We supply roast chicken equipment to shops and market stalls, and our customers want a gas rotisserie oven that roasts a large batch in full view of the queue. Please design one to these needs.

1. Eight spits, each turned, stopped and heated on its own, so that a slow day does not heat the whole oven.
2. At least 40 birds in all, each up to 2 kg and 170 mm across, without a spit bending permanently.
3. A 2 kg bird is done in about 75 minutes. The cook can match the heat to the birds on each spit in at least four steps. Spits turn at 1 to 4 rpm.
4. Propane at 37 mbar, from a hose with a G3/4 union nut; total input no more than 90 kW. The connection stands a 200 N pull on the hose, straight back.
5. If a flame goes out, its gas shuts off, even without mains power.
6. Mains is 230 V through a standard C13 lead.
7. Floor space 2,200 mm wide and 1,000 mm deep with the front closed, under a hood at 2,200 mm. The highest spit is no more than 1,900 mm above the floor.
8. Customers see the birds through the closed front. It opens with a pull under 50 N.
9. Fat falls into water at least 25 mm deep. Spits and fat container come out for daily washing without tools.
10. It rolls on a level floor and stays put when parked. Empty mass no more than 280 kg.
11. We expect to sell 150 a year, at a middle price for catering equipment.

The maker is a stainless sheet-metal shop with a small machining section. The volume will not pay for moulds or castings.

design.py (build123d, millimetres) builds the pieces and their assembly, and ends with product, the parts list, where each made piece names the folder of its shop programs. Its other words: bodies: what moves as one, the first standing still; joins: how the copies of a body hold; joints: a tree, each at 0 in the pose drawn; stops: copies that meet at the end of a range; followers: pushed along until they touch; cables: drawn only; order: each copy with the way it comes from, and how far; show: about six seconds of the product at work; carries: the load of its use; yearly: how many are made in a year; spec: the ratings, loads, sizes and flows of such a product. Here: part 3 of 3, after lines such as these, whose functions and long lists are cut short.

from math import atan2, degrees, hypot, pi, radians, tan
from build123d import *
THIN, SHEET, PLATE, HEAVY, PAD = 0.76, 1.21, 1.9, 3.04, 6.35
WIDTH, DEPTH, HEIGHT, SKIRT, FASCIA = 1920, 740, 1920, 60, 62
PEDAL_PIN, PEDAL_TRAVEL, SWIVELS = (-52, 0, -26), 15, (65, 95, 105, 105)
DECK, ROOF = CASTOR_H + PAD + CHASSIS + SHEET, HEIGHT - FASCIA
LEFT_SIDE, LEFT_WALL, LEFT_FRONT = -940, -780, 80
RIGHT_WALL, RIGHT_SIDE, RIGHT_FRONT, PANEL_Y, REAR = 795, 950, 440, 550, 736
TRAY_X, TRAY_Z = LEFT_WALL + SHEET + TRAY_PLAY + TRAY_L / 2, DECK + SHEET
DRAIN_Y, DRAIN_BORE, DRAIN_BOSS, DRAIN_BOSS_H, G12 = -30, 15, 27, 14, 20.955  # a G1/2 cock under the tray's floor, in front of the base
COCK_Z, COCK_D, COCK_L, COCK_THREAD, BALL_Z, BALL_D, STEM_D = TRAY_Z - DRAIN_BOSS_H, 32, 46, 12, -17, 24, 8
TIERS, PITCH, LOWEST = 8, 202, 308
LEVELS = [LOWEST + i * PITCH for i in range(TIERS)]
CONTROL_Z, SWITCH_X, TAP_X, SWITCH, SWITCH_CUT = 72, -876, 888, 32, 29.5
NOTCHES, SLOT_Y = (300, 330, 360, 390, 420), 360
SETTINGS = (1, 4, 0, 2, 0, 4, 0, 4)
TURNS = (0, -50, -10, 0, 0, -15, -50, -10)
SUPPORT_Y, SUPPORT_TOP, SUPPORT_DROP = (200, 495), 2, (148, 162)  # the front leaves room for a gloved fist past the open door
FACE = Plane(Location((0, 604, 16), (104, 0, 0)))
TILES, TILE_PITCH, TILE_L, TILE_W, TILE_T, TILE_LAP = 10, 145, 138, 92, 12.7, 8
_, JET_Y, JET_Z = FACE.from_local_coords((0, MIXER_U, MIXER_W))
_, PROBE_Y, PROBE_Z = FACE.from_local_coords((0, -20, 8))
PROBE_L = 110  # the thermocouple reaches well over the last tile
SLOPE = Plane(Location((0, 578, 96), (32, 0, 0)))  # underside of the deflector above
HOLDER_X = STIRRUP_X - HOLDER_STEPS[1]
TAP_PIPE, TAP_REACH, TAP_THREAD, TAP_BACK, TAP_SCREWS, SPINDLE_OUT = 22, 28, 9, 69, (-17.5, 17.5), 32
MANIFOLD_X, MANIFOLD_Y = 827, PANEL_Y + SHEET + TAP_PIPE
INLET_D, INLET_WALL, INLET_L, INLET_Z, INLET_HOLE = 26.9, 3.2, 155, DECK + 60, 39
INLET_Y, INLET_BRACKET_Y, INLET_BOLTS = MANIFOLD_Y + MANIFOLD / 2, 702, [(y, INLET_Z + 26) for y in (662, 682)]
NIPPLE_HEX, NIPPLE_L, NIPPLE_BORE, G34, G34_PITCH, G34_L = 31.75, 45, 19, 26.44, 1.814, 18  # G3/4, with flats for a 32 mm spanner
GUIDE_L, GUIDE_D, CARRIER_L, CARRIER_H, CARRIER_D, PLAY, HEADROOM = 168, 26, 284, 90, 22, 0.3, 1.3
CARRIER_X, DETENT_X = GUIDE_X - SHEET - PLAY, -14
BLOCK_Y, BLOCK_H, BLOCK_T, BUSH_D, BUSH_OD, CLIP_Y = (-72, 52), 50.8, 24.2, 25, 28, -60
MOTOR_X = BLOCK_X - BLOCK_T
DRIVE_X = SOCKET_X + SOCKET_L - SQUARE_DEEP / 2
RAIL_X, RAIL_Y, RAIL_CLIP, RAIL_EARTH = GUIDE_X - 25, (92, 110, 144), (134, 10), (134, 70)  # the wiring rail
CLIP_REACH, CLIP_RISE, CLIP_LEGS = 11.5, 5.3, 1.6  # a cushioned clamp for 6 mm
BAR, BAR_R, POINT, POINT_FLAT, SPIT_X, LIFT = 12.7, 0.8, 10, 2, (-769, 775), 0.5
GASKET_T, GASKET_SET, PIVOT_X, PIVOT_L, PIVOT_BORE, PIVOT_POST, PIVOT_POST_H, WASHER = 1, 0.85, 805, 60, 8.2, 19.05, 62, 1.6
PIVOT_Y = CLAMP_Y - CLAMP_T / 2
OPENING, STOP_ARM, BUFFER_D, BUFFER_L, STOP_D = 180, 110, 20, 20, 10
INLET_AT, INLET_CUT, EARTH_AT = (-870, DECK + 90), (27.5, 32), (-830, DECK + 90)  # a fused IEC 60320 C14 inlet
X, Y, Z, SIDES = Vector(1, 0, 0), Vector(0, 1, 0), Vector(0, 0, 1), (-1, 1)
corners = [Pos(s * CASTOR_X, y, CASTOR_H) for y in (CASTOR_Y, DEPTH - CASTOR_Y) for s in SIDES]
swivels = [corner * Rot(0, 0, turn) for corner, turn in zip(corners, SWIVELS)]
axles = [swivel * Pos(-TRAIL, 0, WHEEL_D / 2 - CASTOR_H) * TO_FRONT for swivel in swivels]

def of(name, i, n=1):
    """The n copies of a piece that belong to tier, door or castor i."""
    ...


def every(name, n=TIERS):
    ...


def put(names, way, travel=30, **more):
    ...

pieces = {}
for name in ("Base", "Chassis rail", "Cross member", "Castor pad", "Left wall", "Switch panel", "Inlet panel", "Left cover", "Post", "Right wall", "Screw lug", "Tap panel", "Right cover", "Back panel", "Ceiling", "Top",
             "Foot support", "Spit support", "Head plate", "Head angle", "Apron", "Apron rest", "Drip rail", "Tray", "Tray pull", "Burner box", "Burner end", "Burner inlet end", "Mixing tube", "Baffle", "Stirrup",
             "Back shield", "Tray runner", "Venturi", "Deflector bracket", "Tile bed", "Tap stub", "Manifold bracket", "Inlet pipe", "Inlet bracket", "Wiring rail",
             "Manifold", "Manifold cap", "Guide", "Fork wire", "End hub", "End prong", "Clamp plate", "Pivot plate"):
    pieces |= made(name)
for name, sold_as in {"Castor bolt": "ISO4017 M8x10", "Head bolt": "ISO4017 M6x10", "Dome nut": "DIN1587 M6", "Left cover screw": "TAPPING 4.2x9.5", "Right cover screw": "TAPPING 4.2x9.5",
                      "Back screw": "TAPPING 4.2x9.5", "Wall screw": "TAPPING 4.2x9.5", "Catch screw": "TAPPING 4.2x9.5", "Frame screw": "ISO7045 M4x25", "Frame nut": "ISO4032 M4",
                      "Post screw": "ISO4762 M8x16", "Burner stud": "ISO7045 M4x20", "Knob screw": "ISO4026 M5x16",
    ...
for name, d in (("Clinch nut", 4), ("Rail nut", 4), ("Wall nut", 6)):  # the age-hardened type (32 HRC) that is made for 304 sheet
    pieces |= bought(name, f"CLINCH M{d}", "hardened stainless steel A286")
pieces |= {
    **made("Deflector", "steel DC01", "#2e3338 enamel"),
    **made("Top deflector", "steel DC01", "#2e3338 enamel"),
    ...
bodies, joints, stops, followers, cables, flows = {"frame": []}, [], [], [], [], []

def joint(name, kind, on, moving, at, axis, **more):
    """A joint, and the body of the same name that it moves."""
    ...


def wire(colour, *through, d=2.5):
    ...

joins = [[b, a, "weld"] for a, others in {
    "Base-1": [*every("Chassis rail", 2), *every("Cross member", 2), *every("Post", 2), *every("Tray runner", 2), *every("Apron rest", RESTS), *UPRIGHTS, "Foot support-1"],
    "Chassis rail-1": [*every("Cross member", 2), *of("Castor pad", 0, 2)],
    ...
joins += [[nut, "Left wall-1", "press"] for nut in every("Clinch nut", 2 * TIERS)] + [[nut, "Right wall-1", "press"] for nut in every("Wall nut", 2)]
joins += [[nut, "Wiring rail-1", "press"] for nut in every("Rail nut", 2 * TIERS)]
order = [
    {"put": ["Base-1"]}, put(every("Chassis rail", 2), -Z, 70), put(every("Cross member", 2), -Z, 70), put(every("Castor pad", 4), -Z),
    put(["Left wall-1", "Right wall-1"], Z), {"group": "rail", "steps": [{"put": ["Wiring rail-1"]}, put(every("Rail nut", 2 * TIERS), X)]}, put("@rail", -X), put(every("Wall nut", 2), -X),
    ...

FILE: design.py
for i in range(4):
    side, k = ("Front", i) if i < 2 else ("Rear", i - 2)
    fork, wheel, pedal, plate = [of(f"{side} castor {part}", k) for part in ("fork", "wheel", "pedal", "plate")]
    axle = Plane(axles[i])
    joint(f"swivel {i + 1}", "hinge", "frame", fork, corners[i].position, Z)
    joint(f"wheel {i + 1}", "hinge", f"swivel {i + 1}", wheel, axle.origin, axle.z_dir)
    if side == "Front":
        joint(f"brake {i + 1}", "hinge", f"swivel {i + 1}", pedal, (swivels[i] * Pos(PEDAL_PIN)).position, axle.z_dir, range=[0, PEDAL_TRAVEL], holds_by=pedal + fork)
    order.append(put(plate + fork + wheel + (pedal if side == "Front" else []), -Z))
for k, s in enumerate(SIDES):
    order.append({"put": [bolt for i in range(4) for bolt in of("Castor bolt", 2 * i + k, 2)], "path": [[0, 0, -11], [14 * s, 0, 0], [0, 0, -110]]})

gas_train = [{"put": ["Manifold-1"]}, put("Manifold cap-1", -Z), put("Manifold cap-2", Z), put(every("Tap stub"), X), put(["Inlet pipe-1", *every("Manifold bracket", 2)], Y),
             put("Inlet nipple-1", Y), put("Inlet bracket-1", Z)]
burners, drives, deflectors, loading = [], [], [], []

for i, z in enumerate(LEVELS):
    n, y = i + 1, NOTCHES[SETTINGS[i]]
    box, end, inlet, tube, venturi, baffle, stirrup, bed, pipe, holder, knob, dial, guide, ball, block, bush, socket, shaft, pin, bar, journal, handle = [f"{name}-{n}" for name in (
        "Burner box", "Burner end", "Burner inlet end", "Mixing tube", "Venturi", "Baffle", "Stirrup", "Tile bed", "Feed pipe", "Jet holder", "Knob", "Dial ring", "Guide", "Plunger ball",
        "Bearing block", "Socket bush", "Socket", "Motor shaft", "Spring pin", "Spit bar", "Journal", "Spit handle")]
    brackets, nuts = of("Deflector bracket", i, 2), of("Pipe nut", i, 3)
    deflector = f"Deflector-{n}" if n < TIERS else "Top deflector-1"
    support = f"Spit support-{i}" if i else "Foot support-1"

    # Gas: push the knob, then turn it
    at = (TAP_X, PANEL_Y, z + CONTROL_Z)
    joint(f"gas {n}", "hinge", "frame", of("Gas tap plug", i), at, -Y, range=[0, 210], after={f"push {n}": 3})
    joint(f"push {n}", "slide", f"gas {n}", [f"Gas tap spindle-{n}", knob, dial, f"Knob screw-{n}"], at, Y, range=[0, 3])
    joins += [[other, box, "weld"] for other in (end, inlet, baffle, bed, *brackets)] + [[other, bed, "weld"] for other in (end, inlet)] + [[other, venturi, "weld"] for other in (tube, inlet, stirrup)]
    joins += [[held, nut, "crimp"] for held, nut in zip((f"Tap stub-{n}", pipe, pipe), nuts)] + [[deflector, bracket, "rests"] for bracket in brackets]
    joins += [[bush, block, "press"], [f"Switch housing-{n}", "Switch panel-1", "snap"], [pin, socket, "press"], [pin, shaft, "press"], [journal, bar, "weld"]]
    flows.append({"of": "propane", "bar": 0.037, "in": [MANIFOLD_X, INLET_Y + INLET_L + NIPPLE_L - 6, INLET_Z], "out": [HOLDER_X + 14, JET_Y, z + JET_Z], "open": {f"gas {n}": 90}, "shut": {f"gas {n}": 0}, "bore": 3})
    wire("copper", ("frame", (RIGHT_WALL + 18, PROBE_Y, z + PROBE_Z), X), ("frame", (TAP_X - 30, 640, z + 50), X + Y + Z), ("frame", (TAP_X, PANEL_Y + SHEET + TAP_BACK + 6, z + CONTROL_Z), -Y), d=3)
    gas_train += [put(nuts[0], X), put([f"Gas tap {part}-{n}" for part in ("body", "plug", "spindle")], X),
                  {"group": f"feed {n}", "steps": [{"put": [pipe]}, put(nuts[1:], -X, 20), put(holder, -X), put(f"Holder nut-{n}", -X), put(f"Gas jet-{n}", -X)]}, put(f"@feed {n}", X)]
    out = FACE.z_dir
    burners += [{"group": f"burner {n}", "steps": [
        {"put": [box]}, put(baffle, out, 60), put(end, -X), put(inlet, X), {"group": f"mixer {n}", "steps": [{"put": [tube]}, put(venturi, X)]}, put(f"@mixer {n}", X, 760),
        put(stirrup, X), put(brackets, FACE.y_dir), put(bed, out, 50), put(f"Bed gasket-{n}", out, 50), put(f"Tile seal-{n}", out, 50),
        put(of("Tile", i, TILES), out), put(f"Burner frame-{n}", out, 50), put(of("Frame screw", i, 4), out), put(of("Frame nut", i, 4), -out, 80)]},
        put(f"@burner {n}", Y, 180)]
    deflectors.append({"put": [deflector], "path": [list(SLOPE.z_dir * 4.4), list(SLOPE.y_dir * -100), [0, -200, 0], [-25, 0, 0], [0, -420, 0]]})  # off its hooks and out at the front

    # Drive: the carrier slides once the journal is lifted out of its notch
    hubs, end_hubs = of("Fork hub", i, 5), of("End hub", i, 2)
    wires, prongs = of("Fork wire", i, 10), of("End prong", i, 4)
    joint(f"distance {n}", "slide", "frame", [f"Carrier-{n}", block, bush, f"Gear motor-{n}", f"Plunger body-{n}", f"Cable clip-{n}", f"Clip screw-{n}", *of("Motor screw", i, 2)], (MOTOR_X, y, z), Y,
          range=[NOTCHES[0] - y - 1, NOTCHES[-1] - y + 1], after={f"lift {n}.turn": LIFT}, holds_by=[ball, guide])
    joint(f"detent {n}", "slide", f"distance {n}", [ball], (CARRIER_X + DETENT_X, y, z - CARRIER_H / 2), Z, range=[0, 0.95])
    joint(f"spit {n}", "hinge", f"distance {n}", [shaft, socket, pin], (MOTOR_X, y, z), X)
    joint(f"lift {n}", "turn-slide", f"spit {n}", [bar, journal, handle, *hubs, *wires, *end_hubs, *prongs, *of("Thumb screw", i, 2)], (DRIVE_X, y, z), X,
          about=list(-Y), range={"turn": [0, LIFT], "slide": [0, 27]}, after={f"lift {n}.turn": LIFT}, comes_out=True)
    joint(f"switch {n}", "hinge", "frame", of("Switch rocker", i), (SWITCH_X, LEFT_FRONT, z + CONTROL_Z), -X, range=[0, 12])
    followers.append({"joint": f"detent {n}", "between": [ball, guide], "toward": -1})
    stops += [{"joint": f"distance {n}", "at": NOTCHES[k] - y + s, "between": [socket, guide]} for k, s in ((0, -1), (-1, 1))] + [{"joint": f"lift {n}.turn", "at": 0, "between": [journal, support]}]
    joins += [[w, hubs[k // 2], "weld"] for k, w in enumerate(wires)] + [[p, end_hubs[k // 2], "weld"] for k, p in enumerate(prongs)]  # resistance welds
    joins += [[hub, bar, "clamp"] for hub in hubs]
    up, side = Z.rotate(Axis.X, TURNS[i]), Y.rotate(Axis.X, TURNS[i])
    way_out = [[0, SLOT_Y + (GUIDE_L + CARRIER_L) / 2 + 1 - y, 0], [-35, 0, 0], [0, -60, 0], [-140, 0, 0]]
    drives += [{"put": [f"Carrier-{n}"], "path": way_out}, {"put": [f"Plunger body-{n}", ball], "path": [[0, 0, 20], [-170, 0, 0]]},
               {"group": f"motor {n}", "steps": [{"put": [f"Gear motor-{n}", shaft]}, put(socket, X), put(pin, up),
                                                 {"group": block, "steps": [{"put": [block]}, put(bush, X)]}, put("@" + block, X, 70)]}, put(f"@motor {n}", -X, 200)]
    steps = [{"put": [bar]}, put(journal, X), put(handle, X)]
    for hub, pair in [(end_hubs[1], prongs[2:]), *[(hubs[k], wires[2 * k:2 * k + 2]) for k in (4, 3, 2, 1, 0)], (end_hubs[0], prongs[:2])]:
        steps += [{"group": hub, "steps": [{"put": [hub]}, put(pair, side)]}, put("@" + hub, -X, 1650)]
    loading += [{"group": f"spit {n}", "steps": steps + [put(of("Thumb screw", i, 2), -side)]},
                {"put": [f"@spit {n}"], "turn": {"at": [DRIVE_X, y, z], "axis": list(-Y), "angle": LIFT}, "path": [[27, 0, 0], [0, SUPPORT_Y[0] + 70 - y, 0], [-20, 0, 0], [0, -300, 0]]}]

    # Wiring, in silicone: live and neutral loop from switch to switch; each motor's three leads hang in a loop between two clips
    starts = [(Vector(SWITCH_X + 6 * s, LEFT_FRONT + 25, z + CONTROL_Z - 8), Y) for s in SIDES] + [(Vector(RAIL_X - 2, RAIL_EARTH[0], z + RAIL_EARTH[1] - 7), -Z)]
    ends = [Vector(MOTOR_X - 48, y + dy, z + dz) for dy, dz in ((-50, -8), (-50, 8), (-33, 20))]
    fixed, moving = Vector(RAIL_X - CLIP_RISE, RAIL_CLIP[0] - CLIP_REACH, z + RAIL_CLIP[1]), Vector(MOTOR_X - CLIP_RISE, y + CLIP_Y - CLIP_REACH, z)
    for k, colour in enumerate(("brown rubber", "blue rubber", "#7ab800 rubber")):
        lay = (X * 1.5).rotate(Axis.Z, 120 * k)
        wire(colour, ("frame", *starts[k]), ("frame", fixed + lay + Z * 30 - X * 10, X - Z), ("frame", fixed + lay, -Z), ("frame", (fixed + moving) / 2 + lay - Z * 115 - X * 15, Y),
             (f"distance {n}", moving + lay, Z), (f"distance {n}", ends[k], Y))
    for colour, s in (("brown rubber", -1), ("blue rubber", 1)):
        tab = Vector(SWITCH_X + 6 * s, LEFT_FRONT + 25, z + CONTROL_Z)
        source = ("frame", tab - Z * (PITCH - 8), Y) if i else ("frame", (INLET_AT[0] + 7 * s, REAR - 32, INLET_AT[1] + 3), -Y)
        wire(colour, source, ("frame", tab + Vector(-20, 25, -120), Z if i else -Y), ("frame", tab + Z * 8, -Y))
wire("#7ab800 rubber", ("frame", (INLET_AT[0], REAR - 32, INLET_AT[1] + 7), -Y), ("frame", (EARTH_AT[0] - 15, REAR - 45, EARTH_AT[1] + 45), X + Z), ("frame", (EARTH_AT[0], REAR - 3, EARTH_AT[1] + 7), -Z))

order += [{"group": "gas train", "steps": gas_train}, {"put": ["@gas train"], "path": [[0, 100, 0], [200, 0, 0]]}, put(every("Tap screw", 2 * TIERS), -Y),
          put(every("Inlet washer", 2), X), put(every("Bracket screw", 4) + every("Inlet bolt", 2), X), *burners,
          put(every("Burner stud", 2 * TIERS), -X), put(every("Burner screw", 2 * TIERS), X), {"put": every("Thermocouple"), "path": [[PROBE_L + 4, 0, 0], [0, 0, -30], [0, 200, 0]]}, put(every("Thermocouple nut"), Y),
          *drives, put(every("Motor screw", 2 * TIERS) + every("Cable clip", 2 * TIERS), -X, 40), put(every("Clip screw") + every("Rail screw"), -X),
          *[put(of("Switch housing", i) + of("Switch rocker", i), -Y) for i in range(TIERS)],
          put(["Mains inlet-1", "Earth screw-1"], Y, 40), put("Earth lock washer-1", -Y), put("Ring terminal-1", -Y), put("Earth nut-1", -Y),
          *[put(every(name, TIERS + 1)[1:], -X) for name in ("Earth lock washer", "Ring terminal", "Earth screw")],
          put("Back panel-1", Y, 80), put(every("Back washer", 8), Y), put(every("Back shield", 2), Y, 80), put("Right cover-1", Y, 200), put(every("Back screw", 8), Y), put(every("Right cover screw", 2), X), put("Left cover-1", -X), put(every("Left cover screw", 6), -X),
          *[put(of("Knob", i) + of("Dial ring", i), -Y) for i in range(TIERS)], put(every("Knob screw"), -Z, 40), put("Catch-1", -Z), put(every("Catch screw", 2), -Z), put(every("Stop buffer", 2), -Z), put(every("Stop pin", 2), -Z, 50),
          *deflectors, {"group": "tray", "steps": [{"put": ["Tray-1"]}, put("Tray pull-1", -Y), put("Drain boss-1", -Z), put(["Drain cock body-1", "Drain cock ball-1"], -Z)]}, put("@tray", -Y, 620), *loading, put(every("Thrust washer", 2), Z)]

for i, (name, s) in enumerate((("left door", -1), ("right door", 1))):
    glass, striker, handle = f"Door glass-{i + 1}", f"Striker-{i + 1}", f"Door handle-{i + 1}"
    blocks, gaskets, plates, washers = of("Clamp body", i, 2), of("Clamp gasket", i, 4), of("Clamp plate", i, 2), of("Handle washer", i, 4)
    screws, sleeves = of("Clamp screw", i, 4) + of("Handle screw", i, 2), of("Clamp sleeve", i, 4) + of("Handle sleeve", i, 2)
    joint(name, "hinge", "frame", [glass, striker, handle, *blocks, *gaskets, *plates, *washers, *sleeves, *screws], (s * PIVOT_X, PIVOT_Y, DECK), Z * s, range=[0, OPENING], holds_by=[striker, "Catch-1"])
    stops += [{"joint": name, "at": 0, "between": [striker, "Catch-1"]}, {"joint": name, "at": OPENING, "between": [glass, f"Stop buffer-{i + 1}"]}]
    joins.append([striker, glass, "glue"])  # oven silicone
    order += [{"group": name, "steps": [{"put": [glass]}, put(sleeves, Y), put(gaskets[::2] + washers[:2], -Y), put(gaskets[1::2] + washers[2:], Y), put([*blocks, handle], -Y), put(plates, Y), put(screws, Y), put(striker, Z)]},
              {"put": ["@" + name], "path": [[0, -0.3, 0], [-s * 5, 0, 0], [0, -200, 0]]}, put(f"Pivot screw-{2 * i + 1}", Z, 75), put(f"Pivot screw-{2 * i + 2}", -Z, 75)]
joint("tray", "slide", "frame", ["Tray-1", "Tray pull-1", "Drain boss-1", "Drain cock body-1"], (0, 0, DECK), -Y, range=[0, 300], comes_out=True)
joint("drain", "hinge", "tray", ["Drain cock ball-1"], (TRAY_X, DRAIN_Y, COCK_Z + BALL_Z), -Y, range=[0, 90])
stops.append({"joint": "tray", "at": 0, "between": ["Tray-1", "Post-1"]})


def all_tiers(name, value):
    return {f"{name} {i + 1}": value for i in range(TIERS)}


product = {
    "name": "Eight-spit gas rotisserie", "yearly": 150,
    "pieces": pieces, "bodies": bodies, "joins": joins, "joints": joints, "stops": stops, "followers": followers, "cables": cables, "order": order,
    "show": [{"move": {"left door": 100, "right door": 100} | all_tiers("push", 3), "seconds": 1.2}, {"move": all_tiers("gas", 90), "seconds": 0.7},
             {"move": {"left door": 0, "right door": 0} | all_tiers("push", 0) | all_tiers("switch", 12), "seconds": 1.2},
             {"move": all_tiers("spit", 720), "seconds": 3.5, "steady": True}],
    "carries": [{"on": of("Fork hub", i, 5), "newtons": 130} for i in range(TIERS)],
    "spec": {"size": [WIDTH, None, HEIGHT], "volts": 230, "watts": 120, "mates": [["Inlet nipple-1", "G3/4"]], "flows": flows,
             "hot": dict.fromkeys(every("Tile", TIERS * TILES), 850) | dict.fromkeys(every("Burner frame"), 450)
             | dict.fromkeys([*every("Deflector", TIERS - 1), "Top deflector-1", "Back panel-1"], 350) | dict.fromkeys(every("Burner box") + every("Burner end") + every("Burner inlet end"), 200)},
}
